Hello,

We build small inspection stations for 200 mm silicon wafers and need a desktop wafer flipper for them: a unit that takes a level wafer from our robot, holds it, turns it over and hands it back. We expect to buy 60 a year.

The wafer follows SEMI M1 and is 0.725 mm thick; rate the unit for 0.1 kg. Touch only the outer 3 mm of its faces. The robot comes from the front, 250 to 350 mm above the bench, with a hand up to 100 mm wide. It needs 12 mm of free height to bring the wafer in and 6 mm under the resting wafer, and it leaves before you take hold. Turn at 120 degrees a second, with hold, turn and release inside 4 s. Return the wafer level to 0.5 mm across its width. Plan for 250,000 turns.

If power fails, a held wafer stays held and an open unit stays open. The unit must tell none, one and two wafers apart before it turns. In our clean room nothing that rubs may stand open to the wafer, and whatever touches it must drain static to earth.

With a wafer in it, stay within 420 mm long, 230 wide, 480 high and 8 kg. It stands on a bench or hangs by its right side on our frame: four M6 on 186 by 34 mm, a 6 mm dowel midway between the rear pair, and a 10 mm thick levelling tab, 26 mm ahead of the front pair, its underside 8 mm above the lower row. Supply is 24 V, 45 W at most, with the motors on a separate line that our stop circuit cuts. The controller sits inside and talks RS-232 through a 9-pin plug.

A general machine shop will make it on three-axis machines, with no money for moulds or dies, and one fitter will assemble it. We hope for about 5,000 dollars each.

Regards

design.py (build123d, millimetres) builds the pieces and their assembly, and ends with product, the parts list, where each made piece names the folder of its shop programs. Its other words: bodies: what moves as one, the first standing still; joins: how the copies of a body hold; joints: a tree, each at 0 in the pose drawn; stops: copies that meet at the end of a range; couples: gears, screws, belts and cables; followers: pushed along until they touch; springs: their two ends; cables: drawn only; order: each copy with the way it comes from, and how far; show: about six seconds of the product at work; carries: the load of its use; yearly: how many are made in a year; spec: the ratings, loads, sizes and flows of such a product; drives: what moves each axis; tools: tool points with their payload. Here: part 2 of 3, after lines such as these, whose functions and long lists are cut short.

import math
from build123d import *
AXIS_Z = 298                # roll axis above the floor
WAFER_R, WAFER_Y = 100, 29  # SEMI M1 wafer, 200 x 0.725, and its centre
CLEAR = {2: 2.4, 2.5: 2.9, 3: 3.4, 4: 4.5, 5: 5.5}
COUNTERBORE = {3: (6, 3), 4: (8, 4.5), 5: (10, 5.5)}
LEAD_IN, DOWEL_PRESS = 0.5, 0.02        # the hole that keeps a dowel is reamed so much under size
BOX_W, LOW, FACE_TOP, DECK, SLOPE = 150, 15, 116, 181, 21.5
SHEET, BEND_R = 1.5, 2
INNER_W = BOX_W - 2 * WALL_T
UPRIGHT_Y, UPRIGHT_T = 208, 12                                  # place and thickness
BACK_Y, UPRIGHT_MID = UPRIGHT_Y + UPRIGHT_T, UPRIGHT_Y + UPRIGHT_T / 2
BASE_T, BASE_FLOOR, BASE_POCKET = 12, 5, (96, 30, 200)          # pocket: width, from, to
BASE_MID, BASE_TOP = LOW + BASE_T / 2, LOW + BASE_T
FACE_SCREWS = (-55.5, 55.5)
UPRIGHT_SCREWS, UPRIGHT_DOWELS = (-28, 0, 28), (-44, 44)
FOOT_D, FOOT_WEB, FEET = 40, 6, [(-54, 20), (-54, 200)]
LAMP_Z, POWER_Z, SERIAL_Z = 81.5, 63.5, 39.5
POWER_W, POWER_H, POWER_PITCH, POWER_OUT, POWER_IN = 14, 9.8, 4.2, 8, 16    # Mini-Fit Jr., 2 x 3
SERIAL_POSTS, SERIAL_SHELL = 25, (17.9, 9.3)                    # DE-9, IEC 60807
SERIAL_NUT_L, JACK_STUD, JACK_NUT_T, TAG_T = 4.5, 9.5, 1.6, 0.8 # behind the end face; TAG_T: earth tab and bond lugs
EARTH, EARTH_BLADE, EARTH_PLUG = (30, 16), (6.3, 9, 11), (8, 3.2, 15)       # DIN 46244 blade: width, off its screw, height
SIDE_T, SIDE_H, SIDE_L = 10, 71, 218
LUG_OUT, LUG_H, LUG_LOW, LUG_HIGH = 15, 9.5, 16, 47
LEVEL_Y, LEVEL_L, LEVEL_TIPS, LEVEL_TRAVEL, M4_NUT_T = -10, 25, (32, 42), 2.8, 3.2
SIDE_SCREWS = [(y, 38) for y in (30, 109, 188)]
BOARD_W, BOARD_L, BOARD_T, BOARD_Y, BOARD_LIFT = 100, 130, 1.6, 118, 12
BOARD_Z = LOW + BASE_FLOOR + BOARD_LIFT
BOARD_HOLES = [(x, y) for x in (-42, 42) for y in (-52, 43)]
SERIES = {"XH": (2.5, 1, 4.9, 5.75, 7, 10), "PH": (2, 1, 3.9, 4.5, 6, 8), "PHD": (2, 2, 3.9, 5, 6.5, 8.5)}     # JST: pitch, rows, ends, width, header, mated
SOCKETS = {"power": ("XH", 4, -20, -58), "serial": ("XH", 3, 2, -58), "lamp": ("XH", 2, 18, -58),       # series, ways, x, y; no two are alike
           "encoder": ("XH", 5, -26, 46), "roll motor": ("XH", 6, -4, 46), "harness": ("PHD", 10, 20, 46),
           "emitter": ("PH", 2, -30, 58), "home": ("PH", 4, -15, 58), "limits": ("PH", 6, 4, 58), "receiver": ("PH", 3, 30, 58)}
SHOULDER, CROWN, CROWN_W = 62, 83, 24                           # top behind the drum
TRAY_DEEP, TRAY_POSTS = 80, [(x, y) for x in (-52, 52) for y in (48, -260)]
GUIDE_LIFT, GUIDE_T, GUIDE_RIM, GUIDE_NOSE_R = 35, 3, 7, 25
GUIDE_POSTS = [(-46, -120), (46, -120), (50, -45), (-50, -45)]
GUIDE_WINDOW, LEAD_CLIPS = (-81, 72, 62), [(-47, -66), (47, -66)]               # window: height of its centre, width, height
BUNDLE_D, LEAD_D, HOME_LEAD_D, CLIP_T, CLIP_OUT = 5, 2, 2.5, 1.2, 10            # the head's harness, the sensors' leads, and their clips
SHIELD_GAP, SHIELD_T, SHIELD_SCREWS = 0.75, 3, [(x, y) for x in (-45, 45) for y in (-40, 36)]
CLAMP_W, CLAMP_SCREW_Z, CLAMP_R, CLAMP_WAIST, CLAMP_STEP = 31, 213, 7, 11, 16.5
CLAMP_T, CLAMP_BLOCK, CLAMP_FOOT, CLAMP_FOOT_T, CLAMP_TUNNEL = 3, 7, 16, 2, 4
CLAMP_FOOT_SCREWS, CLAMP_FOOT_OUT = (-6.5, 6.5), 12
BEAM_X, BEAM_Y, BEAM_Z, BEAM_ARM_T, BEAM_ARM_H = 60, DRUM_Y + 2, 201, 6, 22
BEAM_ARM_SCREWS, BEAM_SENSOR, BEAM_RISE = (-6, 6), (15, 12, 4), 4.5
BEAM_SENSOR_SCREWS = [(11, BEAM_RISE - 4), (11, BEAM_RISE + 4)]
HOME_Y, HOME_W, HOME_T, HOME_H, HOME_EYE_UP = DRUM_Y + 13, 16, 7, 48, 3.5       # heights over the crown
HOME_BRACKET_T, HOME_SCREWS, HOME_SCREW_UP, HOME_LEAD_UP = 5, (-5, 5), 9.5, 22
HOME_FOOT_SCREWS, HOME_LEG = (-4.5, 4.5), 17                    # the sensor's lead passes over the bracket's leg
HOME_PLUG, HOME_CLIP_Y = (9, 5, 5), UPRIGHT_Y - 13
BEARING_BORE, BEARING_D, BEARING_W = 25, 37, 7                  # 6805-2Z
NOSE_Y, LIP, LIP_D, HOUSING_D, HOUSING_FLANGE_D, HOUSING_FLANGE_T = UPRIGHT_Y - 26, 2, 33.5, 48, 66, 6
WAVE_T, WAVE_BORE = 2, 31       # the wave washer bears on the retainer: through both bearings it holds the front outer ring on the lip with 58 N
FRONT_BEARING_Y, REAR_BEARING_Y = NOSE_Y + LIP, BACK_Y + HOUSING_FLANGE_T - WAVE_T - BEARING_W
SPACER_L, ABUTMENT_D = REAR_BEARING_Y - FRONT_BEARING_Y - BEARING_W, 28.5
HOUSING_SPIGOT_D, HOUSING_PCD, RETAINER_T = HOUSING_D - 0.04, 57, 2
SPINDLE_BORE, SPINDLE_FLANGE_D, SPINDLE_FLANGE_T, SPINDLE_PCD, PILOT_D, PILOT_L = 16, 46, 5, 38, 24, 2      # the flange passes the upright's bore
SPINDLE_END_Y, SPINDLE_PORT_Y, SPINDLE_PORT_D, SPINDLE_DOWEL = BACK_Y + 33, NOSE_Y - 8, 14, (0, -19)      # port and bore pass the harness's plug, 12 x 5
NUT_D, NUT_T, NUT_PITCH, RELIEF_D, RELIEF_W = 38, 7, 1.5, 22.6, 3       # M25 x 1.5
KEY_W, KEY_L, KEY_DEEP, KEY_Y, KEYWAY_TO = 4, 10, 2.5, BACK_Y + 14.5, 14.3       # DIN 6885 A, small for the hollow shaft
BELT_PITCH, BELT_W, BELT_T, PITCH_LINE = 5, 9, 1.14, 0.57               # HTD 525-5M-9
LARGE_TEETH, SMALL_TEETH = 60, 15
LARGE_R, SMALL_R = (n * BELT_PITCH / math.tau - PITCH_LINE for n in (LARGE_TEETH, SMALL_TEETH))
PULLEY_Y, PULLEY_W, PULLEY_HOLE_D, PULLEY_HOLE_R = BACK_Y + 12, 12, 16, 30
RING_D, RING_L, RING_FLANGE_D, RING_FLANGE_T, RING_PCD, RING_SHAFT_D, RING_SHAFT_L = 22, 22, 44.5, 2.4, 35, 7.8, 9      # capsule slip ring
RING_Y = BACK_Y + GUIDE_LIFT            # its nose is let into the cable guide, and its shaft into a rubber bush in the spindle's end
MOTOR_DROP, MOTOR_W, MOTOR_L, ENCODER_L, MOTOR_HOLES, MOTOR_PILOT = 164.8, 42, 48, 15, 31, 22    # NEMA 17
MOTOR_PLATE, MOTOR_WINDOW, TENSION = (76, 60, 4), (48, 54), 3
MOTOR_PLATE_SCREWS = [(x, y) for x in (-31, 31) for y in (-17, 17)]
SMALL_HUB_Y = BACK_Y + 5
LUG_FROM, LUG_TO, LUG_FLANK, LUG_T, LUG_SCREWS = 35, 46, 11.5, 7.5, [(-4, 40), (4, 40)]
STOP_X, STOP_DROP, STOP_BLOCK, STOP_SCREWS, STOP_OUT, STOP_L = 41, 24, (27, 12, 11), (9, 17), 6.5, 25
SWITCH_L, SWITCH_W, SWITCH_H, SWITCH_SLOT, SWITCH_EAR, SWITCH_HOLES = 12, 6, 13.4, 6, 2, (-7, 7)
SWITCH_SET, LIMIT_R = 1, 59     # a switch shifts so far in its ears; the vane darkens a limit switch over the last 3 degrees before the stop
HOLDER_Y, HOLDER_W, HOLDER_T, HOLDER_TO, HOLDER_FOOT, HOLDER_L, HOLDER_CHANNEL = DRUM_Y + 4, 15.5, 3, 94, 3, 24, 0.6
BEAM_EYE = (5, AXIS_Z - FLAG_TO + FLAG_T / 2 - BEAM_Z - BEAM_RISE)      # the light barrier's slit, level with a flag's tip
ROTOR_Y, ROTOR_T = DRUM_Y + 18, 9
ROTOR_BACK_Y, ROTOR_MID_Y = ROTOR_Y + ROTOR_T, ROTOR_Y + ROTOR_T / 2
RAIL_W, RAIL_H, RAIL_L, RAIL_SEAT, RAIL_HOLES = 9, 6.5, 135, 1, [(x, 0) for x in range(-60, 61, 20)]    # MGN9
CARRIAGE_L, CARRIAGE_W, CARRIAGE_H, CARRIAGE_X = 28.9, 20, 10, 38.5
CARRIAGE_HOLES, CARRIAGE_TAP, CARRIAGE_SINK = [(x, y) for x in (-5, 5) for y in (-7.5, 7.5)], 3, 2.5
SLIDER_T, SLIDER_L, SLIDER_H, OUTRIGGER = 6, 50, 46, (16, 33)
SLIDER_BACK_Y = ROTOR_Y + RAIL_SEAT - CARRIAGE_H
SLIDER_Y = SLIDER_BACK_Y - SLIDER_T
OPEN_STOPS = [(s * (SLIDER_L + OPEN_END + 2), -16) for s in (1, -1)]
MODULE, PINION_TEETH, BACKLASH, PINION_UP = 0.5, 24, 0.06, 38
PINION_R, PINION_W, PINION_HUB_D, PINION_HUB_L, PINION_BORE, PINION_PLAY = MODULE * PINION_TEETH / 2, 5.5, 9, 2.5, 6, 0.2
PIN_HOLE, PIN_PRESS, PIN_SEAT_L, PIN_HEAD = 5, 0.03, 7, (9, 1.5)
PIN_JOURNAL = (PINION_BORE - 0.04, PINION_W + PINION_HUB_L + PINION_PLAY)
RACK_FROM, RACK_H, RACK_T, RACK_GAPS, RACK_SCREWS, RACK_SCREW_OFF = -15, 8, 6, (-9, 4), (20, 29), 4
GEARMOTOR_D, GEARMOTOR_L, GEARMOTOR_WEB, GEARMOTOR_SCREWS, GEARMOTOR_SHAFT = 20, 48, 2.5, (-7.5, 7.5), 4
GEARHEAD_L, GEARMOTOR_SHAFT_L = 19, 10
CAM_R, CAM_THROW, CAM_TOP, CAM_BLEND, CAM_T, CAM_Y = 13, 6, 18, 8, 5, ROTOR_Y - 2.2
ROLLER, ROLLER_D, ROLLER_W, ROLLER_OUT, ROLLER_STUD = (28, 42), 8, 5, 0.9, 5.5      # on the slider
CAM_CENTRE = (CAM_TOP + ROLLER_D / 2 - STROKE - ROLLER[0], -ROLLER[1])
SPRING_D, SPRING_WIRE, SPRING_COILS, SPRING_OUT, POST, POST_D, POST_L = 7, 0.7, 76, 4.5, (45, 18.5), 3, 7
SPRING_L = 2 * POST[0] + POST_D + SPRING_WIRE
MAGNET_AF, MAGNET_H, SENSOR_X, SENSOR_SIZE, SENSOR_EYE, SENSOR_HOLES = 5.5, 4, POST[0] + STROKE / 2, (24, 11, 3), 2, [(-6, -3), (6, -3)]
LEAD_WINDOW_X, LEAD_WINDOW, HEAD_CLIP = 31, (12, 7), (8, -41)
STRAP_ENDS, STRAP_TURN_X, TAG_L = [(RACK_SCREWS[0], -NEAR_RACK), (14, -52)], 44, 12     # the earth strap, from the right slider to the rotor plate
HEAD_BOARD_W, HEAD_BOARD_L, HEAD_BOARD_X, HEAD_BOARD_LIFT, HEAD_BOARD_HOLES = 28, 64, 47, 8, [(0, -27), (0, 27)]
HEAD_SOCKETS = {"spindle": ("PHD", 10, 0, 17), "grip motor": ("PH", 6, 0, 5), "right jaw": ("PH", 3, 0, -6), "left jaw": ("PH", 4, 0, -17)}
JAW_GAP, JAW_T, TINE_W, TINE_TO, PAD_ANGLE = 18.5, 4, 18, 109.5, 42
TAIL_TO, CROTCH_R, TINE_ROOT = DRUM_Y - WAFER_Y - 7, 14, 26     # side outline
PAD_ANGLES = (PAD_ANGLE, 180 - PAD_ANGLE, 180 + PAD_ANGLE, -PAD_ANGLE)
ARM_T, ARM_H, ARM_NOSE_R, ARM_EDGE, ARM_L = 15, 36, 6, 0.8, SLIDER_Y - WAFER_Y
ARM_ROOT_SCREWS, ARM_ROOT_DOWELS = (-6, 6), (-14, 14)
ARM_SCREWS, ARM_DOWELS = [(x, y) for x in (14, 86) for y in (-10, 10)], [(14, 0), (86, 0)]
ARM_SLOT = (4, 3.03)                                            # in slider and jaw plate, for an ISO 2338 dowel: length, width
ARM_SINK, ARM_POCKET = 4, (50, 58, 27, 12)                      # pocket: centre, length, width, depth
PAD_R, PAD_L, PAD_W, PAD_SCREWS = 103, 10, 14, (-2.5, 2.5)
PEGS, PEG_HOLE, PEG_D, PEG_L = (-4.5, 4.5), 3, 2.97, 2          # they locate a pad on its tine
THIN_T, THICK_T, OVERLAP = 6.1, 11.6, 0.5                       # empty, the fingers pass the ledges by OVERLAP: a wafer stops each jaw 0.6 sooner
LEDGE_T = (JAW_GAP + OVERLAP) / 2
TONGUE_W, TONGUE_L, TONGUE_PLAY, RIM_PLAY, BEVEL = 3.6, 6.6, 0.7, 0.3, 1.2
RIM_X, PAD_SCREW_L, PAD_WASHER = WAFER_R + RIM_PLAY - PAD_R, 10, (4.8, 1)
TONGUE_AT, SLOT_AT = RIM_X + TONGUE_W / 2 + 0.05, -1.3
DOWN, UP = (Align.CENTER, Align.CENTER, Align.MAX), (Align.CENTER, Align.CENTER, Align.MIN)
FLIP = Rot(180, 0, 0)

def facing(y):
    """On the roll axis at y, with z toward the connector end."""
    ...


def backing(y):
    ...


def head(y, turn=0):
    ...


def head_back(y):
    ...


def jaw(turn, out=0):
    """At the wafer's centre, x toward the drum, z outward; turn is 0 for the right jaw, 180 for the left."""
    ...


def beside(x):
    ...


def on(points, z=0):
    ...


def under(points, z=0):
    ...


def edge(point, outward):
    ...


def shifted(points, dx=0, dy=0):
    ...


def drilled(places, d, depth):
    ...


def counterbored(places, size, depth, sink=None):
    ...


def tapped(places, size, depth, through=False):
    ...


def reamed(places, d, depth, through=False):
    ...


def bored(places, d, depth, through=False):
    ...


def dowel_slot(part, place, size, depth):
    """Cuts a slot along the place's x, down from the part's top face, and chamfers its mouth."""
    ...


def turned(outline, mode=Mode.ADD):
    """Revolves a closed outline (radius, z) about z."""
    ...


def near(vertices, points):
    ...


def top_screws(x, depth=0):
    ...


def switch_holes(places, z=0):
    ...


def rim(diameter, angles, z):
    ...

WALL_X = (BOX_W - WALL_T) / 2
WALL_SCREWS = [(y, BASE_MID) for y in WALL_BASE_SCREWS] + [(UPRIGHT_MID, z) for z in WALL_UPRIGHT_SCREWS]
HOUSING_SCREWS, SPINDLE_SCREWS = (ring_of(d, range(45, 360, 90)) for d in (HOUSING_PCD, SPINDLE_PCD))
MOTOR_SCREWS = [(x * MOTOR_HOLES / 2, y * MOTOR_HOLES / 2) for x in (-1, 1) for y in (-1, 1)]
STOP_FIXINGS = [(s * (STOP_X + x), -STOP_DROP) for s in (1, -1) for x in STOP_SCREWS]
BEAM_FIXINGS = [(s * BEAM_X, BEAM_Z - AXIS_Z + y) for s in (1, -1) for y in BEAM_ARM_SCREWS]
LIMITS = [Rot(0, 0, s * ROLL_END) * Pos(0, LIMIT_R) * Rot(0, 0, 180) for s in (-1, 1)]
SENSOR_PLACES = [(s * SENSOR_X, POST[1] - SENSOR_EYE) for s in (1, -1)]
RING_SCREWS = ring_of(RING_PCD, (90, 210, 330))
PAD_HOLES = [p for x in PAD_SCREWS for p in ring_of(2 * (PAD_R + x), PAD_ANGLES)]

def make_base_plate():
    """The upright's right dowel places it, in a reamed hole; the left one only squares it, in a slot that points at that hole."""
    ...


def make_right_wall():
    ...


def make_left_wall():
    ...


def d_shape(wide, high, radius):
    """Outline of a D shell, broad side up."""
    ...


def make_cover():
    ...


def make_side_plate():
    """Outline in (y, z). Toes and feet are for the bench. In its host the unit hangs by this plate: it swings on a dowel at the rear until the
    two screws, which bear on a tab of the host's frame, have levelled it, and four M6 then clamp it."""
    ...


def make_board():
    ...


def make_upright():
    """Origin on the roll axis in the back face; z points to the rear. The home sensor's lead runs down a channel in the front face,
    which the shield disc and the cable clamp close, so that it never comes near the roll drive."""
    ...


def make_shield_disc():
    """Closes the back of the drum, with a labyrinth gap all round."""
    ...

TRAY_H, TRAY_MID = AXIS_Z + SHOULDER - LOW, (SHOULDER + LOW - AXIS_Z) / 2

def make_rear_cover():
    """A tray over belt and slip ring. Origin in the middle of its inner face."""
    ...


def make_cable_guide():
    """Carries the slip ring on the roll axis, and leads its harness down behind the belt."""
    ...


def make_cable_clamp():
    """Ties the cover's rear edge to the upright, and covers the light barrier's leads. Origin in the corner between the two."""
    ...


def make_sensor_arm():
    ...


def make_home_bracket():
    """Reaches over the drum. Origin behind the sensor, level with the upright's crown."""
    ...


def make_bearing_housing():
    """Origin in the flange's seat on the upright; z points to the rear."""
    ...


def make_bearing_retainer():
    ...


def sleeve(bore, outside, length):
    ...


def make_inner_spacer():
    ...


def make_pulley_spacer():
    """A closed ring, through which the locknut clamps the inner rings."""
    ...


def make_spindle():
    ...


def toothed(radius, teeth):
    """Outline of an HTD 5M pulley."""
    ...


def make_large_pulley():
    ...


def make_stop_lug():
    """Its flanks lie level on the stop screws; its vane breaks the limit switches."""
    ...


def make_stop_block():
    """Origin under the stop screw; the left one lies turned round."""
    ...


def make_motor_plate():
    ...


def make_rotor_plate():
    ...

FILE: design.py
def make_rack(teeth=True):
    """Origin on the pitch line, in a gap."""
    pitch, slope = math.pi * MODULE, math.tan(math.radians(20))
    half = pitch / 4 + BACKLASH / 2
    with BuildPart() as rack:
        with BuildSketch():
            with Locations((RACK_FROM, -MODULE)):
                Rectangle(OUTRIGGER[1] - RACK_FROM, RACK_H, align=Align.MIN)
            if teeth:
                with Locations(*[(k * pitch, 0) for k in range(RACK_GAPS[0], RACK_GAPS[1] + 1)]):
                    Polygon(*[(s * (half - y * slope), y) for s, y in ((-1, -MODULE), (1, -MODULE), (1, 1.25 * MODULE), (-1, 1.25 * MODULE))],
                            align=None, mode=Mode.SUBTRACT)
        extrude(amount=-RACK_T)
        drilled(on([(x, RACK_SCREW_OFF) for x in RACK_SCREWS]), CLEAR[3], RACK_T)
    return rack.part


def make_pinion():
    """Idles on its pin, the hub toward the rotor plate. The bore's chamfer clears the radius under the pin's head."""
    pressure = math.radians(20)
    base, tip, root = PINION_R * math.cos(pressure), PINION_R + MODULE, PINION_R - 1.25 * MODULE

    def flank(r, side):
        a = math.acos(min(base / r, 1))
        angle = (math.pi * MODULE / 2 - BACKLASH) / (2 * PINION_R) + math.tan(pressure) - pressure - math.tan(a) + a
        return r * math.cos(angle), side * r * math.sin(angle)

    with BuildPart() as pinion:
        with BuildSketch(mode=Mode.PRIVATE) as tooth:
            with BuildLine():
                for s in (-1, 1):
                    ThreePointArc(flank(base, s), flank(PINION_R, s), flank(tip, s))
                ThreePointArc(flank(tip, -1), (tip, 0), flank(tip, 1))
                Polyline(flank(base, -1), flank(root - 0.2, -1), flank(root - 0.2, 1), flank(base, 1))
            make_face()
        with BuildSketch():
            Circle(root)
            with PolarLocations(0, PINION_TEETH):
                add(tooth.sketch)
        extrude(amount=PINION_W)
        Cylinder(PINION_HUB_D / 2, PINION_W + PINION_HUB_L, align=UP)
        bored(under([(0, 0)]), PINION_BORE, PINION_W + PINION_HUB_L, True)
    return pinion.part


def make_pinion_pin():
    """Pressed into the rotor plate up to its shoulder, at z = 0."""
    (journal, length), (across, high), seat, c = PIN_JOURNAL, PIN_HEAD, (PIN_HOLE + PIN_PRESS) / 2, LEAD_IN
    with BuildPart() as pin:
        turned([(0, PIN_SEAT_L), (seat - c / 2, PIN_SEAT_L), (seat, PIN_SEAT_L - c), (seat, 0), (journal / 2, 0), (journal / 2, -length),
                (across / 2, -length), (across / 2, -length - high), (0, -length - high)])
    return pin.part


def make_cam():
    """An eccentric whose top is concentric for 22 degrees each way. The roller never touches its low side, where the set screw lies."""
    low = CAM_R - CAM_THROW
    with BuildPart() as cam:
        with BuildSketch() as outline:
            with Locations((CAM_THROW, 0)):
                Circle(CAM_R)
            Circle(CAM_TOP, mode=Mode.INTERSECT)
            fillet([v for v in outline.vertices() if abs(v.Y) > 1], CAM_BLEND)
        extrude(amount=CAM_T)
        reamed([Pos(0, 0, CAM_T)], GEARMOTOR_SHAFT, CAM_T, True)
        tapped(rim(2 * low, [180], CAM_T / 2), 2.5, low - GEARMOTOR_SHAFT / 2 + 0.5, True)
    return cam.part


def make_spring():
    """Tension spring of 0.11 N a mm. With 1.5 N wound in it pulls 4.7 N on a wafer and 6.8 N open, when its hooks bear 710 MPa."""
    bore = SPRING_D - 2 * SPRING_WIRE
    with BuildPart() as spring:
        with BuildSketch(Plane.XZ):
            with Locations((0, SPRING_L / 2)):
                SlotOverall(SPRING_L, SPRING_D, 90)
                SlotOverall(SPRING_L - SPRING_WIRE, bore, 90, mode=Mode.SUBTRACT)
        extrude(amount=SPRING_WIRE / 2, both=True)
        with Locations((0, 0, bore)):
            add(sleeve(bore, SPRING_D, SPRING_L - 2 * bore))
    return spring.part


# ================================================================ jaws
def make_jaw_arm():
    """The jaw plate closes its pocket. The ends of its four screws stand 1 proud of that plate, 8 off the wafer."""
    middle, length, width, depth = ARM_POCKET
    with BuildPart() as arm:
        with BuildSketch() as outline:
            Rectangle(ARM_L, ARM_H, align=(Align.MIN, Align.CENTER))
            fillet(outline.vertices().group_by(Axis.X)[0], ARM_NOSE_R)
        extrude(amount=ARM_T)
        chamfer(arm.edges().group_by(Axis.Z)[-1], ARM_EDGE)
        with BuildSketch():
            with Locations((middle, 0)):
                RectangleRounded(length, width, 7)
        extrude(amount=depth, mode=Mode.SUBTRACT)
        counterbored(on(ARM_SCREWS, ARM_T), 4, ARM_T, ARM_SINK)
        reamed(under(ARM_DOWELS), 3 - DOWEL_PRESS, 6)
        tapped([edge((ARM_L, y, ARM_T / 2), (1, 0, 0)) for y in ARM_ROOT_SCREWS], 4, 9.5)
        reamed([edge((ARM_L, y, ARM_T / 2), (1, 0, 0)) for y in ARM_ROOT_DOWELS], 3 - DOWEL_PRESS, 6)
    return arm.part


def make_jaw_plate():
    """Four tines from the wafer's centre to the pads, and a tail along the arm. Both sides are faced, so that the four pads lie in one plane."""
    with BuildPart() as plate:
        with BuildSketch() as outline:
            for angle in PAD_ANGLES:
                with Locations(Rot(0, 0, angle)):
                    Polygon((0, -TINE_ROOT / 2), (TINE_TO, -TINE_W / 2), (TINE_TO, TINE_W / 2), (0, TINE_ROOT / 2), align=None)
            with Locations((TAIL_TO, 0)):
                Rectangle(TAIL_TO - TINE_W / 2, ARM_H, align=(Align.MAX, Align.CENTER))
            fillet([v for v in outline.vertices() if math.hypot(v.X, v.Y) > TAIL_TO], 3)
            fillet([v for v in outline.vertices() if math.hypot(v.X, v.Y) < WAFER_R / 2], CROTCH_R)
        extrude(amount=JAW_T)
        drilled(on(PAD_HOLES, JAW_T), CLEAR[2.5], JAW_T)
        tapped(on(ARM_SCREWS, JAW_T), 4, JAW_T, True)
        reamed(under(ARM_DOWELS[:1]), 3, JAW_T, True)
        dowel_slot(plate, Pos(*ARM_DOWELS[1], JAW_T), ARM_SLOT, JAW_T)
        reamed([Rot(0, 0, a) * Pos(PAD_R, y) * FLIP for a in PAD_ANGLES for y in PEGS], PEG_HOLE, JAW_T, True)
    return plate.part


def pad_rib(width, start):
    """From the pad's outer face inward to a round end about start."""
    with BuildSketch(mode=Mode.PRIVATE) as rib:
        with Locations((start, 0)):
            Circle(width / 2)
            Rectangle(PAD_L / 2 - start, width, align=(Align.MIN, Align.CENTER))
    return rib.sketch


def pad_block(high):
    with BuildPart(mode=Mode.PRIVATE) as block:
        Box(PAD_L, PAD_W, high, align=UP)
        with Locations(*[(0, y) for y in PEGS]):
            Cylinder(PEG_D / 2, PEG_L, align=DOWN)
    return block.part


def wafer_nest(top):
    """The room of the wafer over a pad, with a bevel at the height top."""
    r = PAD_R + RIM_X
    corners = [(0, LEDGE_T), (r, LEDGE_T), (r, top - BEVEL), (r + BEVEL + 1, top + 1), (0, top + 1)]
    with Locations((-PAD_R, 0)):
        add(Solid.revolve(Face(Wire.make_polygon([(x, 0, z) for x, z in corners])), 20, Axis.Z), rotation=(0, 0, -10), mode=Mode.SUBTRACT)


def make_thin_pad():
    """Its finger presses the wafer's rim onto the thick pad's two ledges; its tongue centres the wafer, and runs in that pad's slot.
    x points away from the wafer."""
    with BuildPart() as pad:
        add(pad_block(THIN_T))
        Box(PAD_L, TONGUE_W, LEDGE_T, align=UP)
        extrude(pad_rib(TONGUE_W, TONGUE_AT), THIN_T + TONGUE_L)
        wafer_nest(THIN_T + TONGUE_L)
        tapped(under([(x, 0) for x in PAD_SCREWS]), 2.5, 5.7)
    return pad.part


def make_thick_pad():
    slot, floor = TONGUE_W + 2 * TONGUE_PLAY, JAW_GAP - THIN_T - TONGUE_L - TONGUE_PLAY
    with BuildPart() as pad:
        add(pad_block(THICK_T))
        wafer_nest(THICK_T)
        with Locations((0, 0, LEDGE_T - OVERLAP - TONGUE_PLAY)):
            Box(PAD_L, slot, THICK_T, align=UP, mode=Mode.SUBTRACT)
        extrude(Plane.XY.offset(floor) * pad_rib(slot, SLOT_AT), THICK_T, mode=Mode.SUBTRACT)
        tapped(under([(x, 0) for x in PAD_SCREWS]), 2.5, floor, True)
    return pad.part


# ================================================================ bought parts
HEADS = {"ISO4762": {2: (3.8, 2, 1.5), 2.5: (4.5, 2.5, 2), 3: (5.5, 3, 2.5), 4: (7, 4, 3), 5: (8.5, 5, 4)},     # across, high, key
         "ISO7380": {2.5: (4.7, 1.4, 1.5), 3: (5.7, 1.65, 2), 4: (7.6, 2.2, 2.5), 5: (9.5, 2.75, 3)},
         "ISO10642": {3: (6.72, 0, 2)}, "ISO4026": {2.5: (2.5, 0, 1.3), 3: (3, 0, 1.5)}}
SCREWS = {
    "Foot screw": ("ISO4762", 5, 14), "Upright screw": ("ISO4762", 4, 16), "Wall screw": ("ISO4762", 4, 12),
    "Side plate screw": ("ISO4762", 5, 12), "Levelling screw": ("ISO4762", 4, LEVEL_L), "Face screw": ("ISO7380", 4, 10),
    "Top screw": ("ISO7380", 4, 8), "Board screw": ("ISO4762", 3, 6), "Earth screw": ("ISO4762", 4, 6),
    "Clamp screw": ("ISO7380", 4, 12), "Clamp foot screw": ("ISO7380", 3, 6), "Shield screw": ("ISO7380", 3, 8),
    "Housing screw": ("ISO7380", 4, 16), "Motor screw": ("ISO4762", 3, 8), "Motor plate screw": ("ISO4762", 4, 12),
    "Pulley set screw": ("ISO4026", 3, 5), "Stop block screw": ("ISO4762", 3, 16), "Stop screw": ("ISO4762", 4, STOP_L),
    "Lug screw": ("ISO4762", 3, 16), "Switch screw": ("ISO4762", 2.5, 6), "Guide screw": ("ISO7380", 4, 10),
    "Rear cover screw": ("ISO7380", 4, 8), "Sensor arm screw": ("ISO4762", 3, 20), "Barrier screw": ("ISO4762", 2, 8),
    "Home bracket screw": ("ISO4762", 3, 10), "Home sensor screw": ("ISO7380", 2.5, 12), "Rotor screw": ("ISO4762", 4, 10),
    "Rail screw": ("ISO4762", 3, 8), "Gearmotor screw": ("ISO7380", 2.5, 6), "Cam set screw": ("ISO4026", 2.5, 5),
    "Carriage screw": ("ISO7380", 3, 6), "Rack screw": ("ISO7380", 3, 10), "Strap screw": ("ISO7380", 3, 6),
    "Arm screw": ("ISO7380", 4, 12), "Drum screw": ("ISO10642", 3, 8), "Holder screw": ("ISO7380", 3, 10),
    "Flag screw": ("ISO4762", 2, 3), "Jaw screw": ("ISO4762", 4, 16), "Head board screw": ("ISO4762", 3, 6), "Clip screw": ("ISO7380", 4, 8),
    "Home clip screw": ("ISO7380", 4, 6), "Slip ring screw": ("ISO7380", 4, 6), "Jaw sensor screw": ("ISO7380", 2.5, 8)}


def hexagon(across, z0, z1, mode=Mode.ADD):
    with BuildSketch(Plane.XY.offset(z0)) as shape:
        RegularPolygon(across / 2, 6, major_radius=False)
    extrude(shape.sketch, z1 - z0, mode=mode)


def make_screw(norm, d, length):
    (across, high, key), r, tip = HEADS[norm][d], d / 2, 0.12 * d
    shank = [(0, -length), (r - tip, -length), (r, tip - length)]
    with BuildPart() as screw:
        if norm == "ISO4762":
            turned([*shank, (r, 0), (across / 2, 0), (across / 2, 0.9 * high), (0.45 * across, high), (0, high)])
        elif norm == "ISO7380":
            with BuildSketch(Plane.XZ):
                with BuildLine():
                    Polyline((0.65 * key, high), (0, high), *shank, (r, 0), (across / 2, 0), (across / 2, 0.15 * high))
                    RadiusArc((0.65 * key, high), (across / 2, 0.15 * high), 0.6 * across)
                make_face()
            revolve(axis=Axis.Z)
        else:
            turned([*shank, *([(r, r - across / 2)] if across > d else []), (across / 2, 0), (0, 0)])
        hexagon(key, high - 0.4 * d, high, Mode.SUBTRACT)
    return screw.part


def make_pad_screw():
    """M2.5 x 10 with a captive washer, which bears on z = 0."""
    across, thick = PAD_WASHER
    with BuildPart() as screw:
        Cylinder(across / 2, thick, align=UP)
        with Locations((0, 0, thick)):
            add(make_screw("ISO7380", 2.5, PAD_SCREW_L))
    return screw.part


def make_nut(d=4, across=7, thick=M4_NUT_T):
    with BuildPart() as nut:
        hexagon(across, 0, thick)
        Cylinder(d / 2, thick, align=UP, mode=Mode.SUBTRACT)
    return nut.part


def make_dowel(d, length):
    with BuildPart() as dowel:
        Cylinder(d / 2, length, align=UP)
        chamfer(dowel.edges().filter_by(GeomType.CIRCLE), d / 10)
    return dowel.part


def make_pillar(size, across, length, stud):
    with BuildPart() as pillar:
        hexagon(across, 0, length)
        Cylinder(size / 2, stud, align=DOWN)
        with Locations((0, 0, length)):
            Cylinder(size / 2, 2.5 * size, align=DOWN, mode=Mode.SUBTRACT)
    return pillar.part


def make_clinch_nut():
    with BuildPart() as nut:
        turned([(1.5, -0.9), (2.1, -0.9), (2.1, 0), (3.15, 0), (3.15, 1.5), (1.5, 1.5)])
    return nut.part


def make_foot():
    with BuildPart() as foot:
        Cylinder(FOOT_D / 2, LOW, align=UP)
        fillet(foot.edges().sort_by(Axis.Z)[0], 2.5)
        Cylinder(6, LOW - FOOT_WEB, align=UP, mode=Mode.SUBTRACT)
        Cylinder(CLEAR[5] / 2, LOW, align=UP, mode=Mode.SUBTRACT)
    return foot.part


def make_lamp():
    with BuildPart() as lamp:
        Cylinder(2.5, 8.6, align=UP)
        fillet(lamp.edges().sort_by(Axis.Z)[-1], 2.4)
        Cylinder(2.9, 1, align=UP)
        with GridLocations(2.54, 0, 2, 1):
            Box(0.5, 0.5, 4, align=DOWN)
    return lamp.part


def make_power_socket():
    """Its ears lie on the end face, at z = 0, and its barbs catch behind it."""
    half, low = POWER_W / 2, -POWER_H / 2
    with BuildPart() as socket:
        with BuildSketch(Plane.XY.offset(-POWER_IN)):
            Rectangle(POWER_W, POWER_H)
            with Locations((-half, low), (-POWER_PITCH / 2, low)):
                Rectangle(1.9, 1.9, rotation=45, mode=Mode.SUBTRACT)
        extrude(amount=POWER_IN + POWER_OUT)
        with BuildSketch(Plane.XZ):
            for s in (-1, 1):
                Polygon(*[(s * x, z) for x, z in ((half, 0), (11, 0), (11, 1.5), (half + 1, 5), (half, 5))][::s], align=None)
                Polygon(*[(s * x, z) for x, z in ((half, -SHEET - 4), (half + 0.65, -SHEET - 0.4), (half + 0.65, -SHEET), (half, -SHEET))][::s], align=None)
        extrude(amount=2.7, both=True)
        with BuildSketch(Plane.YZ):
            Polygon((-low, 3), (1.3 - low, 3), (-low, 6.5), align=None)
        extrude(amount=1.7, both=True)
        with BuildSketch(Plane.XY.offset(POWER_OUT)):
            with GridLocations(POWER_PITCH, POWER_PITCH, 3, 2):
                RectangleRounded(3.5, 3.5, 0.5)
        extrude(amount=-9, mode=Mode.SUBTRACT)
        with Locations((0, 0, POWER_OUT - 9)):
            with GridLocations(POWER_PITCH, POWER_PITCH, 3, 2):
                Box(1.1, 1.1, 5.5, align=UP)
    return socket.part

def make_serial_plug():
    """The flange lies behind the end face, at z = 0."""
    wide, high = SERIAL_SHELL
    with BuildPart() as plug:
        with BuildSketch():
            RectangleRounded(30.8, 12.5, 1)
        extrude(amount=-1)
        extrude(d_shape(wide, high, 2.6), -8)
        extrude(d_shape(wide, high, 2.6), 6)
        extrude(d_shape(wide - 1, high - 1, 2.1), 6, mode=Mode.SUBTRACT)
        with GridLocations(SERIAL_POSTS, 0, 2, 1):
            Cylinder(2.5, SERIAL_NUT_L, align=DOWN)
            Cylinder(1.42, SERIAL_NUT_L, align=DOWN, mode=Mode.SUBTRACT)
    return plug.part


SERIAL_PINS = [((k - (n - 1) / 2) * 2.77, y) for n, y in ((5, 1.42), (4, -1.42)) for k in range(n)]


def make_serial_insert():
    with BuildPart() as insert:
        extrude(d_shape(SERIAL_SHELL[0] - 1, SERIAL_SHELL[1] - 1, 2.1), 1.5)
        with Locations(*SERIAL_PINS):
            Hole(0.5)
    return insert.part


def make_serial_pin():
    with BuildPart() as pin:
        Cylinder(0.5, 5.3, align=UP)
        fillet(pin.edges().sort_by(Axis.Z)[-1], 0.4)
    return pin.part


def make_jack_post():
    with BuildPart() as post:
        hexagon(4.8, 0, 4.8)
        Cylinder(1.42, JACK_STUD, align=DOWN)
        with Locations((0, 0, 4.8)):
            Cylinder(1.42, 3.8, align=DOWN, mode=Mode.SUBTRACT)
    return post.part


def make_socket(series, ways):
    """A board header with its keyed plug."""
    pitch, rows, ends, width, header, mated = SERIES[series]
    span = (ways / rows - 1) * pitch
    with BuildPart() as socket:
        Box(span + ends, width, header, align=UP)
        Box(span + 3.2, width - 1.6, mated, align=UP)
        with Locations((0, 0.45 - width / 2, header)):
            with GridLocations(span, 0, 2, 1):
                Box(0.8, 0.8, mated - header, align=UP)
    return socket.part


def make_earth_tab():
    width, out, high = EARTH_BLADE
    with BuildPart() as tab:
        with BuildSketch(Plane.YZ) as side:
            inner, outer = (out - TAG_T / 2, TAG_T), (out + TAG_T / 2, 0)
            Polygon((0, 0), outer, (outer[0], high), (inner[0], high), inner, (0, TAG_T), align=None)
            fillet(near(side.vertices(), [inner]), TAG_T)
            fillet(near(side.vertices(), [outer]), 2 * TAG_T)
        extrude(amount=width / 2, both=True)
        Cylinder(4, TAG_T, align=UP)
        Cylinder(2.15, TAG_T, align=UP, mode=Mode.SUBTRACT)
    return tab.part


def make_earth_plug():
    """Origin on the tip of the blade, which enters it by 8 and spreads its contact."""
    with BuildPart() as plug:
        with Locations((0, 0, -8)):
            Box(*EARTH_PLUG, align=UP)
        Box(EARTH_BLADE[0], TAG_T - 0.06, 8, align=DOWN, mode=Mode.SUBTRACT)
    return plug.part


def make_bond_lug():
    with BuildPart() as lug:
        with BuildSketch():
            Circle(2.8)
            Rectangle(TAG_L, 2.4, align=(Align.MIN, Align.CENTER))
            Circle(1.6, mode=Mode.SUBTRACT)
        extrude(amount=TAG_T)
        with Locations(Pos(TAG_L, 0, 2 * TAG_T) * Rot(0, 90, 0)):
            Cylinder(1.3, 5, align=DOWN)
    return lug.part


def clip_up(d):
    return d / 2 + CLIP_T


def make_cable_clip(d):
    with BuildPart() as clip:
        with BuildSketch(Plane.XZ):
            with Locations((CLIP_OUT, clip_up(d))):
                Circle(clip_up(d))
            with Locations((-5, 0)):
                Rectangle(CLIP_OUT + 5, CLIP_T, align=Align.MIN)
            with Locations((CLIP_OUT, clip_up(d))):
                Circle(d / 2, mode=Mode.SUBTRACT)
        extrude(amount=5, both=True)
        Cylinder(CLEAR[4] / 2, CLIP_T, align=UP, mode=Mode.SUBTRACT)
    return clip.part


def make_slip_ring():
    """Origin in its nose; the fixed leads leave its far end."""
    with BuildPart() as ring:
        Cylinder(RING_D / 2, RING_L, align=UP)
        with BuildSketch(Plane.XY.offset(GUIDE_T)):
            Circle(RING_FLANGE_D / 2)
            with Locations(*RING_SCREWS):
                Circle(CLEAR[4] / 2, mode=Mode.SUBTRACT)
        extrude(amount=RING_FLANGE_T)
        Cylinder(RING_SHAFT_D / 2 + 0.02, RING_SHAFT_L, align=UP, mode=Mode.SUBTRACT)
    return ring.part


def make_slip_ring_shaft():
    with BuildPart() as shaft:
        Cylinder(RING_SHAFT_D / 2, 2 * RING_SHAFT_L)
        chamfer(shaft.edges().sort_by(Axis.Z)[0], LEAD_IN)
    return shaft.part


def make_bush(bore, hole, length, collar):
    """Rubber, 3 % larger than its hole; slit, so that it goes round the harness once that is drawn in."""
    r, seat = bore / 2, round(0.515 * hole, 2)
    with BuildPart() as bush:
        turned([(r, -length), (seat - 0.6, -length), (seat, 1 - length), (seat, 0), (collar / 2, 0), (collar / 2, 1.5), (r + 1, 1.5), (r, 0.5)])
        Box(collar, 0.2, 3 * length, align=(Align.MIN, Align.CENTER, Align.CENTER), mode=Mode.SUBTRACT)
    return bush.part


def make_bearing_ring(bore, outside):
    with BuildPart() as ring:
        add(sleeve(bore, outside, BEARING_W))
        chamfer([e for e in ring.edges().filter_by(GeomType.CIRCLE) if round(2 * e.radius, 2) in (BEARING_BORE, BEARING_D)], 0.3)
    return ring.part


def make_locknut():
    with BuildPart() as nut:
        turned([(BEARING_BORE / 2, 0), (16, 0), (NUT_D / 2, 1.7), (NUT_D / 2, NUT_T), (BEARING_BORE / 2, NUT_T)])
        with PolarLocations(NUT_D / 2, 4):
            Box(4, 5, NUT_T, align=UP, mode=Mode.SUBTRACT)
    return nut.part


def make_key():
    with BuildPart() as key:
        with BuildSketch(Plane.ZX):
            SlotOverall(KEY_L, KEY_W)
        extrude(amount=KEY_W)
    return key.part


def flat_shaft(d, start, end, flat_from):
    with BuildPart() as shaft:
        with Locations((0, 0, start)):
            Cylinder(d / 2 - 0.01, end - start, align=UP)
        with Locations((0, d / 2 - 0.5, flat_from)):
            Box(d, d, end, align=(Align.CENTER, Align.MIN, Align.MIN), mode=Mode.SUBTRACT)
    return shaft.part


def make_stepper():
    with BuildPart() as motor:
        with BuildSketch() as frame:
            Rectangle(MOTOR_W, MOTOR_W)
            chamfer(frame.vertices(), 4)
        extrude(amount=-MOTOR_L)
        with BuildSketch(Plane.XY.offset(-MOTOR_L)):
            RectangleRounded(36, 36, 8)
        extrude(amount=-ENCODER_L)
        Cylinder(MOTOR_PILOT / 2, 2, align=UP)
        Cylinder(2.5, 2 * MOTOR_L, mode=Mode.SUBTRACT)
        with Locations(*MOTOR_SCREWS):
            Cylinder(1.5, 5, align=DOWN, mode=Mode.SUBTRACT)
    return motor.part


SMALL_BELT_MID, SMALL_SET_SCREW = PULLEY_Y + PULLEY_W / 2 - SMALL_HUB_Y, 3.3


def make_small_pulley():
    start, end = SMALL_BELT_MID - BELT_W / 2 - 0.5, SMALL_BELT_MID + BELT_W / 2 + 0.5
    with BuildPart() as pulley:
        turned([(0, 0), (8, 0), (8, start - 1), (14, start - 1), (14, start), (8, start), (8, end), (14, end), (14, end + 1), (0, end + 1)])
        extrude(Plane.XY.offset(start) * toothed(SMALL_R, SMALL_TEETH), end - start, dir=(0, 0, 1))
        Cylinder(2.5, end + 1, align=UP, mode=Mode.SUBTRACT)
        with Locations(*rim(16, [90], SMALL_SET_SCREW)):
            Cylinder(1.5, 8, align=DOWN, mode=Mode.SUBTRACT)
    return pulley.part


def make_belt():
    """Its back, on the tips of the pulleys' teeth."""
    s = (LARGE_R - SMALL_R) / MOTOR_DROP
    c = math.sqrt(1 - s * s)
    with BuildPart() as belt:
        for out, mode in ((BELT_T, Mode.ADD), (0, Mode.SUBTRACT)):
            a, b = LARGE_R + out, SMALL_R + out
            with BuildSketch():
                with BuildLine():
                    ThreePointArc((a * c, -a * s), (0, a), (-a * c, -a * s))
                    ThreePointArc((-b * c, -MOTOR_DROP - b * s), (0, -MOTOR_DROP - b), (b * c, -MOTOR_DROP - b * s))
                    for x in (-c, c):
                        Line((a * x, -a * s), (b * x, -MOTOR_DROP - b * s))
                make_face()
            extrude(amount=BELT_W / 2, both=True, mode=mode)
    return belt.part


def make_gearmotor():
    with BuildPart() as motor:
        r = GEARMOTOR_D / 2
        turned([(0, -GEARMOTOR_L), (r - 1, -GEARMOTOR_L), (r - 1, 7 - GEARMOTOR_L), (r - 0.3, 7 - GEARMOTOR_L), (r - 0.3, -GEARHEAD_L), (r, -GEARHEAD_L), (r, 0),
                (3.48, 0), (3.48, 1.5), (GEARMOTOR_SHAFT / 2, 1.5), (GEARMOTOR_SHAFT / 2, -12), (0, -12)])
        with Locations(*[(x, 0) for x in GEARMOTOR_SCREWS]):
            Cylinder(1.25, 4.5, align=DOWN, mode=Mode.SUBTRACT)
    return motor.part


def make_rail():
    with BuildPart() as rail:
        Box(RAIL_L, RAIL_W, RAIL_H, align=UP)
        with Locations(*[Pos(0, s * RAIL_W / 2, 4.3) * Rot(0, 90, 0) for s in (-1, 1)]):
            Cylinder(0.8, RAIL_L, mode=Mode.SUBTRACT)
        with Locations(*on(RAIL_HOLES, RAIL_H)):
            CounterBoreHole(1.75, 3, 3.5)
    return rail.part


def make_carriage():
    with BuildPart() as carriage:
        with Locations((0, 0, 2)):
            Box(18.9, CARRIAGE_W, CARRIAGE_H - 2, align=UP)
            Box(CARRIAGE_L, CARRIAGE_W - 0.6, CARRIAGE_H - 2.4, align=UP)
        Box(CARRIAGE_L, RAIL_W + 0.06, RAIL_H + 0.03, align=UP, mode=Mode.SUBTRACT)
        with Locations(*[Pos(0, s * RAIL_W / 2, 4.3) * Rot(0, 90, 0) for s in (-1, 1)]):
            Cylinder(0.77, CARRIAGE_L)
        with Locations(*on(CARRIAGE_HOLES, CARRIAGE_H)):
            Cylinder(1.5, CARRIAGE_TAP, align=DOWN, mode=Mode.SUBTRACT)
    return carriage.part


def make_spring_post():
    with BuildPart() as post:
        r, groove = POST_D / 2, (SPRING_OUT - 1, SPRING_OUT + 1)
        turned([(0, -5), (1.5, -5), (1.5, 0), (2.5, 0), (2.5, groove[0]), (r, groove[0]), (r, groove[1]), (2.2, groove[1]), (2.2, POST_L), (0, POST_L)])
        with Locations((0, 0, POST_L)):
            Box(5, 0.6, 0.8, align=DOWN, mode=Mode.SUBTRACT)
    return post.part


def make_follower_stud():
    start, end = ROLLER_OUT - 0.05, ROLLER_OUT + ROLLER_W + 0.05
    with BuildPart() as stud:
        turned([(0, -ROLLER_STUD), (2, -ROLLER_STUD), (2, 0), (3.5, 0), (3.5, start), (2.98, start), (2.98, end), (3.5, end), (3.5, end + 1), (0, end + 1)])
        hexagon(2.5, end - 1.5, end + 1, Mode.SUBTRACT)
    return stud.part


def make_slotted_switch():
    """Origin between its screws; the slot opens to +y."""
    with BuildPart() as switch:
        with Locations((0, SWITCH_L / 2 - 3)):
            Box(SWITCH_W, SWITCH_L, SWITCH_H, align=UP)
        with BuildSketch():
            SlotCenterToCenter(SWITCH_HOLES[1] - SWITCH_HOLES[0], 6)
            with Locations(*[(x, 0) for x in SWITCH_HOLES]):
                SlotCenterToCenter(SWITCH_SET, 2.7, mode=Mode.SUBTRACT)
        extrude(amount=SWITCH_EAR)
        with Locations((0, SWITCH_L - 3, SWITCH_H / 2)):
            Box(SWITCH_W, 2 * SWITCH_SLOT, SWITCH_SLOT, mode=Mode.SUBTRACT)
    return switch.part


def make_jaw_sensor():
    """Flat, and senses through either face; its element lies on the line of its lead, which leaves at -x."""
    length, width, thick = SENSOR_SIZE
    with BuildPart() as sensor:
        with BuildSketch():
            RectangleRounded(length, width, 1)
            with Locations(*SENSOR_HOLES):
                Circle(2.7 / 2, mode=Mode.SUBTRACT)
        extrude(amount=thick / 2, both=True)
    return sensor.part


def make_jaw_magnet():
    with BuildPart() as magnet:
        hexagon(MAGNET_AF, 0, MAGNET_H)
        Cylinder(1.5, 5, align=DOWN)
    return magnet.part


def make_barrier_sensor(side):
    """In the sensor arm's coordinates, about the height of its screws; the slit looks along +z. side is -1 for the one that lies turned over."""
    length, high, thick = BEAM_SENSOR
    with BuildPart() as sensor:
        with BuildSketch():
            with Locations((length / 2, 0)):
                RectangleRounded(length, high, 0.8)
        extrude(amount=thick)
        with Locations(*on(shifted(BEAM_SENSOR_SCREWS, dy=-BEAM_RISE), thick)):
            Hole(CLEAR[2] / 2)
        with Locations((BEAM_EYE[0], side * BEAM_EYE[1], thick)):
            Box(2, 0.5, 0.3, align=DOWN, mode=Mode.SUBTRACT)
    return sensor.part


def make_home_sensor():
    """Its eye, at the lower end, sees the bright back of a flag holder from 6 away. Its lead plugs into its back."""
    with BuildPart() as sensor:
        with BuildSketch():
            with Locations((0, HOME_H / 2)):
                RectangleRounded(HOME_W, HOME_H, 1)
            with Locations((-3.5, HOME_H)):
                Rectangle(2.5, 6, mode=Mode.SUBTRACT)
            with Locations((HOME_W / 2, HOME_H)):
                Rectangle(5, 5, mode=Mode.SUBTRACT)
        extrude(amount=HOME_T)
        with BuildSketch(Plane.XY.offset(HOME_T)):
            with Locations((0, 24)):
                SlotOverall(12, 2.6, 90)
            with Locations((-3.3, 19), (-3.3, 22.5)):
                Circle(1)
            with Locations((0, HOME_EYE_UP)):
                RectangleRounded(8, 3, 1)
        extrude(amount=-0.8, mode=Mode.SUBTRACT)
        with Locations((0, HOME_LEAD_UP)):
            Box(*HOME_PLUG, align=DOWN)
        with Locations(*[(x, HOME_SCREW_UP) for x in HOME_SCREWS]):
            Hole(CLEAR[2.5] / 2)
    return sensor.part


# ================================================================ where the pieces stand
PANEL = Plane.XZ.location
BOARD_AT = Pos(0, BOARD_Y, BOARD_Z)
BACK = backing(BACK_Y)
MOTOR_AT = BACK * Pos(0, -MOTOR_DROP)
SMALL_PULLEY_AT = backing(SMALL_HUB_Y) * Pos(0, -MOTOR_DROP)
GUIDE_AT = backing(BACK_Y + GUIDE_LIFT)
CLAMP_AT = facing(UPRIGHT_Y) * Pos(0, DECK - AXIS_Z)
HOME_AT = facing(HOME_Y + HOME_T) * Pos(0, CROWN)
SERIAL_AT = PANEL * Pos(0, SERIAL_Z, -SHEET)
COVER_LUG_AT = SERIAL_AT * Pos(-SERIAL_POSTS / 2, 0, -SERIAL_NUT_L) * FLIP * Rot(0, 0, -90)
EARTH_PLUG_AT = Pos(EARTH[0], EARTH[1] + EARTH_BLADE[1], BASE_TOP + EARTH_BLADE[2])
HOME_CLIP_AT = Pos(0, HOME_CLIP_Y, AXIS_Z + CROWN + HOME_BRACKET_T) * Rot(0, 0, 180)
SENSOR_ARMS = [Pos(0, BEAM_Y, BEAM_Z) * beside(s * BEAM_X) for s in (1, -1)]
BARRIERS = [arm * Pos(0, BEAM_RISE) * turn * Pos(0, 0, BEAM_ARM_T / 2) for arm, turn in zip(SENSOR_ARMS, (FLIP, Pos()))]
STOPS = [BACK * Pos(s * STOP_X, -STOP_DROP) * Rot(0, 0, 90 - 90 * s) for s in (1, -1)]
STOP_AXES = [(s * STOP_X, BACK_Y + STOP_OUT) for s in (-1, 1)]
LEVEL_X = BOX_W / 2 + SIDE_T / 2
UPPER_NUT_PLAY = LEVEL_TIPS[1] + LEVEL_L - (LUG_HIGH + LUG_H + LEVEL_TRAVEL + M4_NUT_T)       # from each nut to its screw's head
LOWER_NUT_PLAY = LUG_LOW - M4_NUT_T - (LEVEL_TIPS[0] - LEVEL_L)
ROTOR_AT, SPINDLE_AT, PULLEY_AT = head(ROTOR_Y), head_back(ROTOR_BACK_Y), head_back(PULLEY_Y)
RAIL_AT = ROTOR_AT * Pos(0, 0, -RAIL_SEAT)
GEARMOTOR_AT, CAM_AT = (head(y) * Pos(*CAM_CENTRE) for y in (ROTOR_Y + GEARMOTOR_WEB, CAM_Y))
PIN_AT = head_back(ROTOR_Y) * Pos(0, PINION_UP)
ROLLER_AT = head(SLIDER_BACK_Y, 180) * Pos(*ROLLER) * FLIP
HEAD_BOARD_AT = head_back(ROTOR_BACK_Y + HEAD_BOARD_LIFT) * Pos(-HEAD_BOARD_X, 0)
HEAD_CLIP_AT = head(ROTOR_BACK_Y) * Pos(*HEAD_CLIP) * FLIP * Rot(0, 0, -90)
STRAP_LUGS = [head(SLIDER_BACK_Y) * Pos(*STRAP_ENDS[0]) * FLIP, ROTOR_AT * Pos(*STRAP_ENDS[1])]
SIDES = (0, 180)    # right, left
JAW_SENSORS = [ROTOR_AT * Pos(*at, SENSOR_SIZE[2] / 2) * Rot(0, turn, 0) for at, turn in zip(SENSOR_PLACES, SIDES)]
RACKS = [head(SLIDER_BACK_Y) * Pos(0, PINION_UP) * Rot(0, 0, turn) * Pos(0, PINION_R) for turn in SIDES]
POSTS = [(s * POST[0], -POST[1]) for s in (1, -1)]
SPRING_AT = head(SLIDER_BACK_Y + SPRING_OUT) * Pos(-SPRING_L / 2, -POST[1]) * Plane.YZ.location
PADS = [[jaw(turn, JAW_GAP / 2) * Rot(0, 0, a) * Pos(PAD_R, 0) * FLIP for a in PAD_ANGLES] for turn in SIDES]


def screws(name, frames, places):
    """Copies of one screw, at each of the places in each of the frames."""
    screw = make_screw(*SCREWS[name])
    return copies(screw, frames, places)


def copies(piece, frames, places=(Pos(),)):
    return [frame * place * piece for frame in (frames if isinstance(frames, list) else [frames]) for place in places]


if __name__ == "__main__":
    here, washer, nut = Pos(), sleeve(4.3, 9, 0.8), make_nut()
    bearings = [backing(y) for y in (FRONT_BEARING_Y, REAR_BEARING_Y)]
    sliders, holders = ([head(y, turn) for turn in SIDES] for y in (SLIDER_Y, HOLDER_Y))
    plates, arms = ([jaw(turn, JAW_GAP / 2 + out) for turn in SIDES] for out in (0, JAW_T))
    face_screws = [(x, BASE_MID) for x in FACE_SCREWS]
    lead_clips = [*(BACK * Pos(*at) * Rot(0, 0, turn) for at, turn in zip(LEAD_CLIPS, (180, 0))), HEAD_CLIP_AT]
    wall_seat = BOX_W / 2 - COUNTERBORE[4][1]

    def sockets(*kind):
        return [copy for board, table in ((BOARD_AT, SOCKETS), (HEAD_BOARD_AT, HEAD_SOCKETS))
                for copy in copies(make_socket(*kind), board, on([row[2:] for row in table.values() if row[:2] == kind], BOARD_T))]

    assembly = Compound(children=[
        Pos(0, 0, LOW) * make_base_plate(),  # Base plate-1
        *copies(make_foot(), on(FEET)),  # Foot
        *screws("Foot screw", here, under(FEET, LOW - FOOT_WEB)),  # Foot screw
        beside(INNER_W / 2) * make_right_wall(),  # Right wall-1
        beside(-INNER_W / 2) * make_left_wall(),  # Left wall-1
        *screws("Wall screw", beside(0), on(WALL_SCREWS, wall_seat) + under(WALL_SCREWS, -wall_seat)),  # Wall screw
        beside(BOX_W / 2) * make_side_plate(),  # Side plate-1
        *screws("Side plate screw", beside(BOX_W / 2), on(SIDE_SCREWS, SIDE_T - COUNTERBORE[5][1])),  # Side plate screw
        *screws("Levelling screw", Pos(LEVEL_X, LEVEL_Y), [Pos(0, 0, LEVEL_TIPS[1] + LEVEL_L), Pos(0, 0, LEVEL_TIPS[0] - LEVEL_L) * FLIP]),  # Levelling screw
        *copies(nut, Pos(LEVEL_X, LEVEL_Y) * Rot(0, 0, 30), [Pos(0, 0, LUG_HIGH + LUG_H + LEVEL_TRAVEL), Pos(0, 0, LUG_LOW) * FLIP]),  # Levelling nut
        here * make_cover(),  # Cover-1
        *copies(washer, PANEL, on(face_screws)),  # Face washer
        *screws("Face screw", PANEL, on(face_screws, 0.8)),  # Face screw
        *screws("Top screw", here, top_screws(-WALL_X) + top_screws(WALL_X)),  # Top screw
        *copies(make_clinch_nut(), under([(x, UPRIGHT_Y - CLAMP_FOOT_OUT) for x in CLAMP_FOOT_SCREWS], DECK - SHEET)),  # Clinch nut
        PANEL * Pos(0, LAMP_Z, -SHEET - 1) * make_lamp(),  # Lamp-1
        PANEL * Pos(0, POWER_Z) * make_power_socket(),  # Power socket-1
        SERIAL_AT * make_serial_plug(),  # Serial plug-1
        SERIAL_AT * make_serial_insert(),  # Serial insert-1
        *copies(make_serial_pin(), SERIAL_AT, on(SERIAL_PINS)),  # Serial pin
        *copies(make_jack_post(), PANEL, on([(s * SERIAL_POSTS / 2, SERIAL_Z) for s in (-1, 1)])),  # Jack post
        *copies(make_bond_lug(), [COVER_LUG_AT, *STRAP_LUGS]),  # Bond lug
        COVER_LUG_AT * Pos(0, 0, TAG_T) * make_nut(2.84, 4.8, JACK_NUT_T),  # Jack nut-1
        *copies(make_pillar(3, 5.5, BOARD_LIFT, BASE_FLOOR), BOARD_AT, on(BOARD_HOLES, -BOARD_LIFT)),  # Board pillar
        BOARD_AT * make_board(),  # Controller board-1
        *screws("Board screw", BOARD_AT, on(BOARD_HOLES, BOARD_T)),  # Board screw
        *sockets("XH", 2),  # Two-way plug
        *sockets("XH", 3),  # Three-way plug
        *sockets("XH", 4),  # Four-way plug
        *sockets("XH", 5),  # Five-way plug
        *sockets("XH", 6),  # Six-way plug
        *sockets("PH", 2),  # Small two-way plug
        *sockets("PH", 3),  # Small three-way plug
        *sockets("PH", 4),  # Small four-way plug
        *sockets("PH", 6),  # Small six-way plug
        *sockets("PHD", 10),  # Harness plug
        Pos(*EARTH, BASE_TOP) * make_earth_tab(),  # Earth tab-1
        *screws("Earth screw", here, on([EARTH], BASE_TOP + TAG_T)),  # Earth screw
        EARTH_PLUG_AT * make_earth_plug(),  # Earth plug-1

        BACK * make_upright(),  # Upright-1
        *copies(make_dowel(4, 16), on([(x, UPRIGHT_MID) for x in UPRIGHT_DOWELS], BASE_TOP - 9)),  # Upright dowel
        *screws("Upright screw", here, under([(x, UPRIGHT_MID) for x in UPRIGHT_SCREWS], LOW + COUNTERBORE[4][1])),  # Upright screw
        facing(UPRIGHT_Y) * make_shield_disc(),  # Shield disc-1
        *screws("Shield screw", facing(UPRIGHT_Y), on(SHIELD_SCREWS, SHIELD_T)),  # Shield screw
        CLAMP_AT * make_cable_clamp(),  # Cable clamp-1
        CLAMP_AT * Pos(0, CLAMP_SCREW_Z - DECK, CLAMP_T) * sleeve(4.3, 12, 1),  # Clamp washer-1
        *screws("Clamp screw", CLAMP_AT, [Pos(0, CLAMP_SCREW_Z - DECK, CLAMP_T + 1)]),  # Clamp screw
        *screws("Clamp foot screw", here, on([(x, UPRIGHT_Y - CLAMP_FOOT_OUT) for x in CLAMP_FOOT_SCREWS], DECK + CLAMP_FOOT_T)),  # Clamp foot screw
        *copies(make_sensor_arm(), SENSOR_ARMS),  # Sensor arm
        *screws("Sensor arm screw", BACK, on(BEAM_FIXINGS)),  # Sensor arm screw
        BARRIERS[0] * make_barrier_sensor(-1),  # Barrier receiver-1
        BARRIERS[1] * make_barrier_sensor(1),  # Barrier emitter-1
        *screws("Barrier screw", BARRIERS, on(shifted(BEAM_SENSOR_SCREWS, dy=-BEAM_RISE), BEAM_SENSOR[2])),  # Barrier screw
        Pos(0, HOME_Y + HOME_T, AXIS_Z + CROWN) * beside(0) * make_home_bracket(),  # Home bracket-1
        *screws("Home bracket screw", here, on([(x, UPRIGHT_MID) for x in HOME_FOOT_SCREWS], AXIS_Z + CROWN + HOME_BRACKET_T)),  # Home bracket screw
        HOME_AT * make_home_sensor(),  # Home sensor-1
        *screws("Home sensor screw", HOME_AT, on([(x, HOME_SCREW_UP) for x in HOME_SCREWS], HOME_T)),  # Home sensor screw
        HOME_CLIP_AT * make_cable_clip(HOME_LEAD_D),  # Home clip-1
        *screws("Home clip screw", HOME_CLIP_AT, [Pos(0, 0, CLIP_T)]),  # Home clip screw

        BACK * make_bearing_housing(),  # Bearing housing-1
        *copies(make_bearing_ring(29.3, BEARING_D), bearings),  # Bearing outer ring
        *copies(make_bearing_ring(BEARING_BORE, 28.8), bearings),  # Bearing inner ring
        backing(REAR_BEARING_Y + BEARING_W) * sleeve(WAVE_BORE, BEARING_D - 0.4, WAVE_T),  # Wave washer-1
        backing(BACK_Y + HOUSING_FLANGE_T) * make_bearing_retainer(),  # Bearing retainer-1
        *screws("Housing screw", BACK, on(HOUSING_SCREWS, HOUSING_FLANGE_T + RETAINER_T)),  # Housing screw
        MOTOR_AT * make_motor_plate(),  # Motor plate-1
        *copies(washer, MOTOR_AT, on(MOTOR_PLATE_SCREWS, MOTOR_PLATE[2])),  # Motor plate washer
        *screws("Motor plate screw", MOTOR_AT, on(MOTOR_PLATE_SCREWS, MOTOR_PLATE[2] + 0.8)),  # Motor plate screw
        MOTOR_AT * make_stepper(),  # Roll motor-1
        MOTOR_AT * flat_shaft(5, -MOTOR_L, 24, 4),  # Roll motor shaft-1
        *screws("Motor screw", MOTOR_AT, on(MOTOR_SCREWS, MOTOR_PLATE[2])),  # Motor screw
        SMALL_PULLEY_AT * make_small_pulley(),  # Small pulley-1
        *screws("Pulley set screw", SMALL_PULLEY_AT, rim(14, [90], SMALL_SET_SCREW)),  # Pulley set screw
        backing(PULLEY_Y + PULLEY_W / 2) * make_belt(),  # Belt-1
        *copies(make_stop_block(), STOPS),  # Stop block
        *screws("Stop block screw", BACK, on(STOP_FIXINGS, STOP_BLOCK[2])),  # Stop block screw
        *screws("Stop screw", here, under(STOP_AXES, AXIS_Z - LUG_FLANK - STOP_L)),  # Stop screw
        *copies(nut, under(STOP_AXES, AXIS_Z - STOP_DROP - STOP_BLOCK[1] / 2)),  # Stop nut
        *copies(make_slotted_switch(), BACK, LIMITS),  # Limit switch
        *screws("Switch screw", BACK, switch_holes(LIMITS, SWITCH_EAR)),  # Switch screw
        *copies(make_cable_clip(LEAD_D), lead_clips),  # Lead clip
        *screws("Clip screw", lead_clips, [Pos(0, 0, CLIP_T)]),  # Clip screw
        *copies(make_pillar(4, 7, GUIDE_LIFT, 6), BACK, on(GUIDE_POSTS)),  # Guide pillar
        GUIDE_AT * make_cable_guide(),  # Cable guide-1
        GUIDE_AT * Pos(*GUIDE_POSTS[0], GUIDE_T) * make_cable_clip(BUNDLE_D),  # Cable clip-1
        *screws("Guide screw", GUIDE_AT, on(GUIDE_POSTS[:1], GUIDE_T + CLIP_T) + on(GUIDE_POSTS[1:], GUIDE_T)),  # Guide screw
        GUIDE_AT * make_slip_ring(),  # Slip ring-1

        *screws("Slip ring screw", GUIDE_AT, on(RING_SCREWS, GUIDE_T + RING_FLANGE_T)),  # Slip ring screw
        *copies(make_pillar(4, 7, TRAY_DEEP, 6), BACK, on(TRAY_POSTS)),  # Cover pillar
        BACK * Pos(0, TRAY_MID, TRAY_DEEP) * make_rear_cover(),  # Rear cover-1
        *screws("Rear cover screw", BACK, on(TRAY_POSTS, TRAY_DEEP + SHEET)),  # Rear cover screw

        SPINDLE_AT * make_spindle(),  # Spindle-1
        head_back(FRONT_BEARING_Y + BEARING_W) * make_inner_spacer(),  # Inner spacer-1
        head_back(REAR_BEARING_Y + BEARING_W) * make_pulley_spacer(),  # Pulley spacer-1
        head_back(KEY_Y) * Pos(0, BEARING_BORE / 2 - KEY_DEEP) * make_key(),  # Key-1
        PULLEY_AT * make_large_pulley(),  # Large pulley-1
        PULLEY_AT * make_stop_lug(),  # Stop lug-1
        *screws("Lug screw", PULLEY_AT, on(LUG_SCREWS, PULLEY_W)),  # Lug screw
        PULLEY_AT * Pos(0, 0, PULLEY_W) * make_locknut(),  # Locknut-1
        head_back(SPINDLE_END_Y) * make_bush(RING_SHAFT_D - 0.2, SPINDLE_BORE, 8, 20),  # Drive bush-1
        head_back(RING_Y) * make_slip_ring_shaft(),  # Slip ring shaft-1
        head(SPINDLE_PORT_Y) * rim(ABUTMENT_D, [90], 0)[0] * make_bush(10, SPINDLE_PORT_D, 6, 15.5),  # Port bush-1
        SPINDLE_AT * Pos(*SPINDLE_DOWEL, -5) * make_dowel(3, 10),  # Spindle dowel-1
        ROTOR_AT * make_rotor_plate(),  # Rotor plate-1
        *screws("Rotor screw", ROTOR_AT, on(SPINDLE_SCREWS, -COUNTERBORE[4][1])),  # Rotor screw
        *copies(make_dowel(4, 20), ROTOR_AT, on(OPEN_STOPS, -7)),  # Stop dowel
        RAIL_AT * make_rail(),  # Rail-1
        *copies(make_carriage(), RAIL_AT, on([(CARRIAGE_X, 0), (-CARRIAGE_X, 0)])),  # Carriage
        *screws("Rail screw", RAIL_AT, on(RAIL_HOLES, RAIL_H - 3.5)),  # Rail screw
        GEARMOTOR_AT * make_gearmotor(),  # Grip motor-1
        GEARMOTOR_AT * Rot(0, 0, 90) * flat_shaft(GEARMOTOR_SHAFT, -12, GEARMOTOR_SHAFT_L, 2),  # Grip motor shaft-1
        *screws("Gearmotor screw", ROTOR_AT * Pos(*CAM_CENTRE), on([(x, 0) for x in GEARMOTOR_SCREWS])),  # Gearmotor screw
        CAM_AT * make_cam(),  # Cam-1
        *screws("Cam set screw", CAM_AT, rim(GEARMOTOR_SHAFT + 9, [180], CAM_T / 2)),  # Cam set screw
        PIN_AT * Pos(0, 0, PINION_PLAY / 2 - PIN_JOURNAL[1]) * make_pinion(),  # Pinion-1
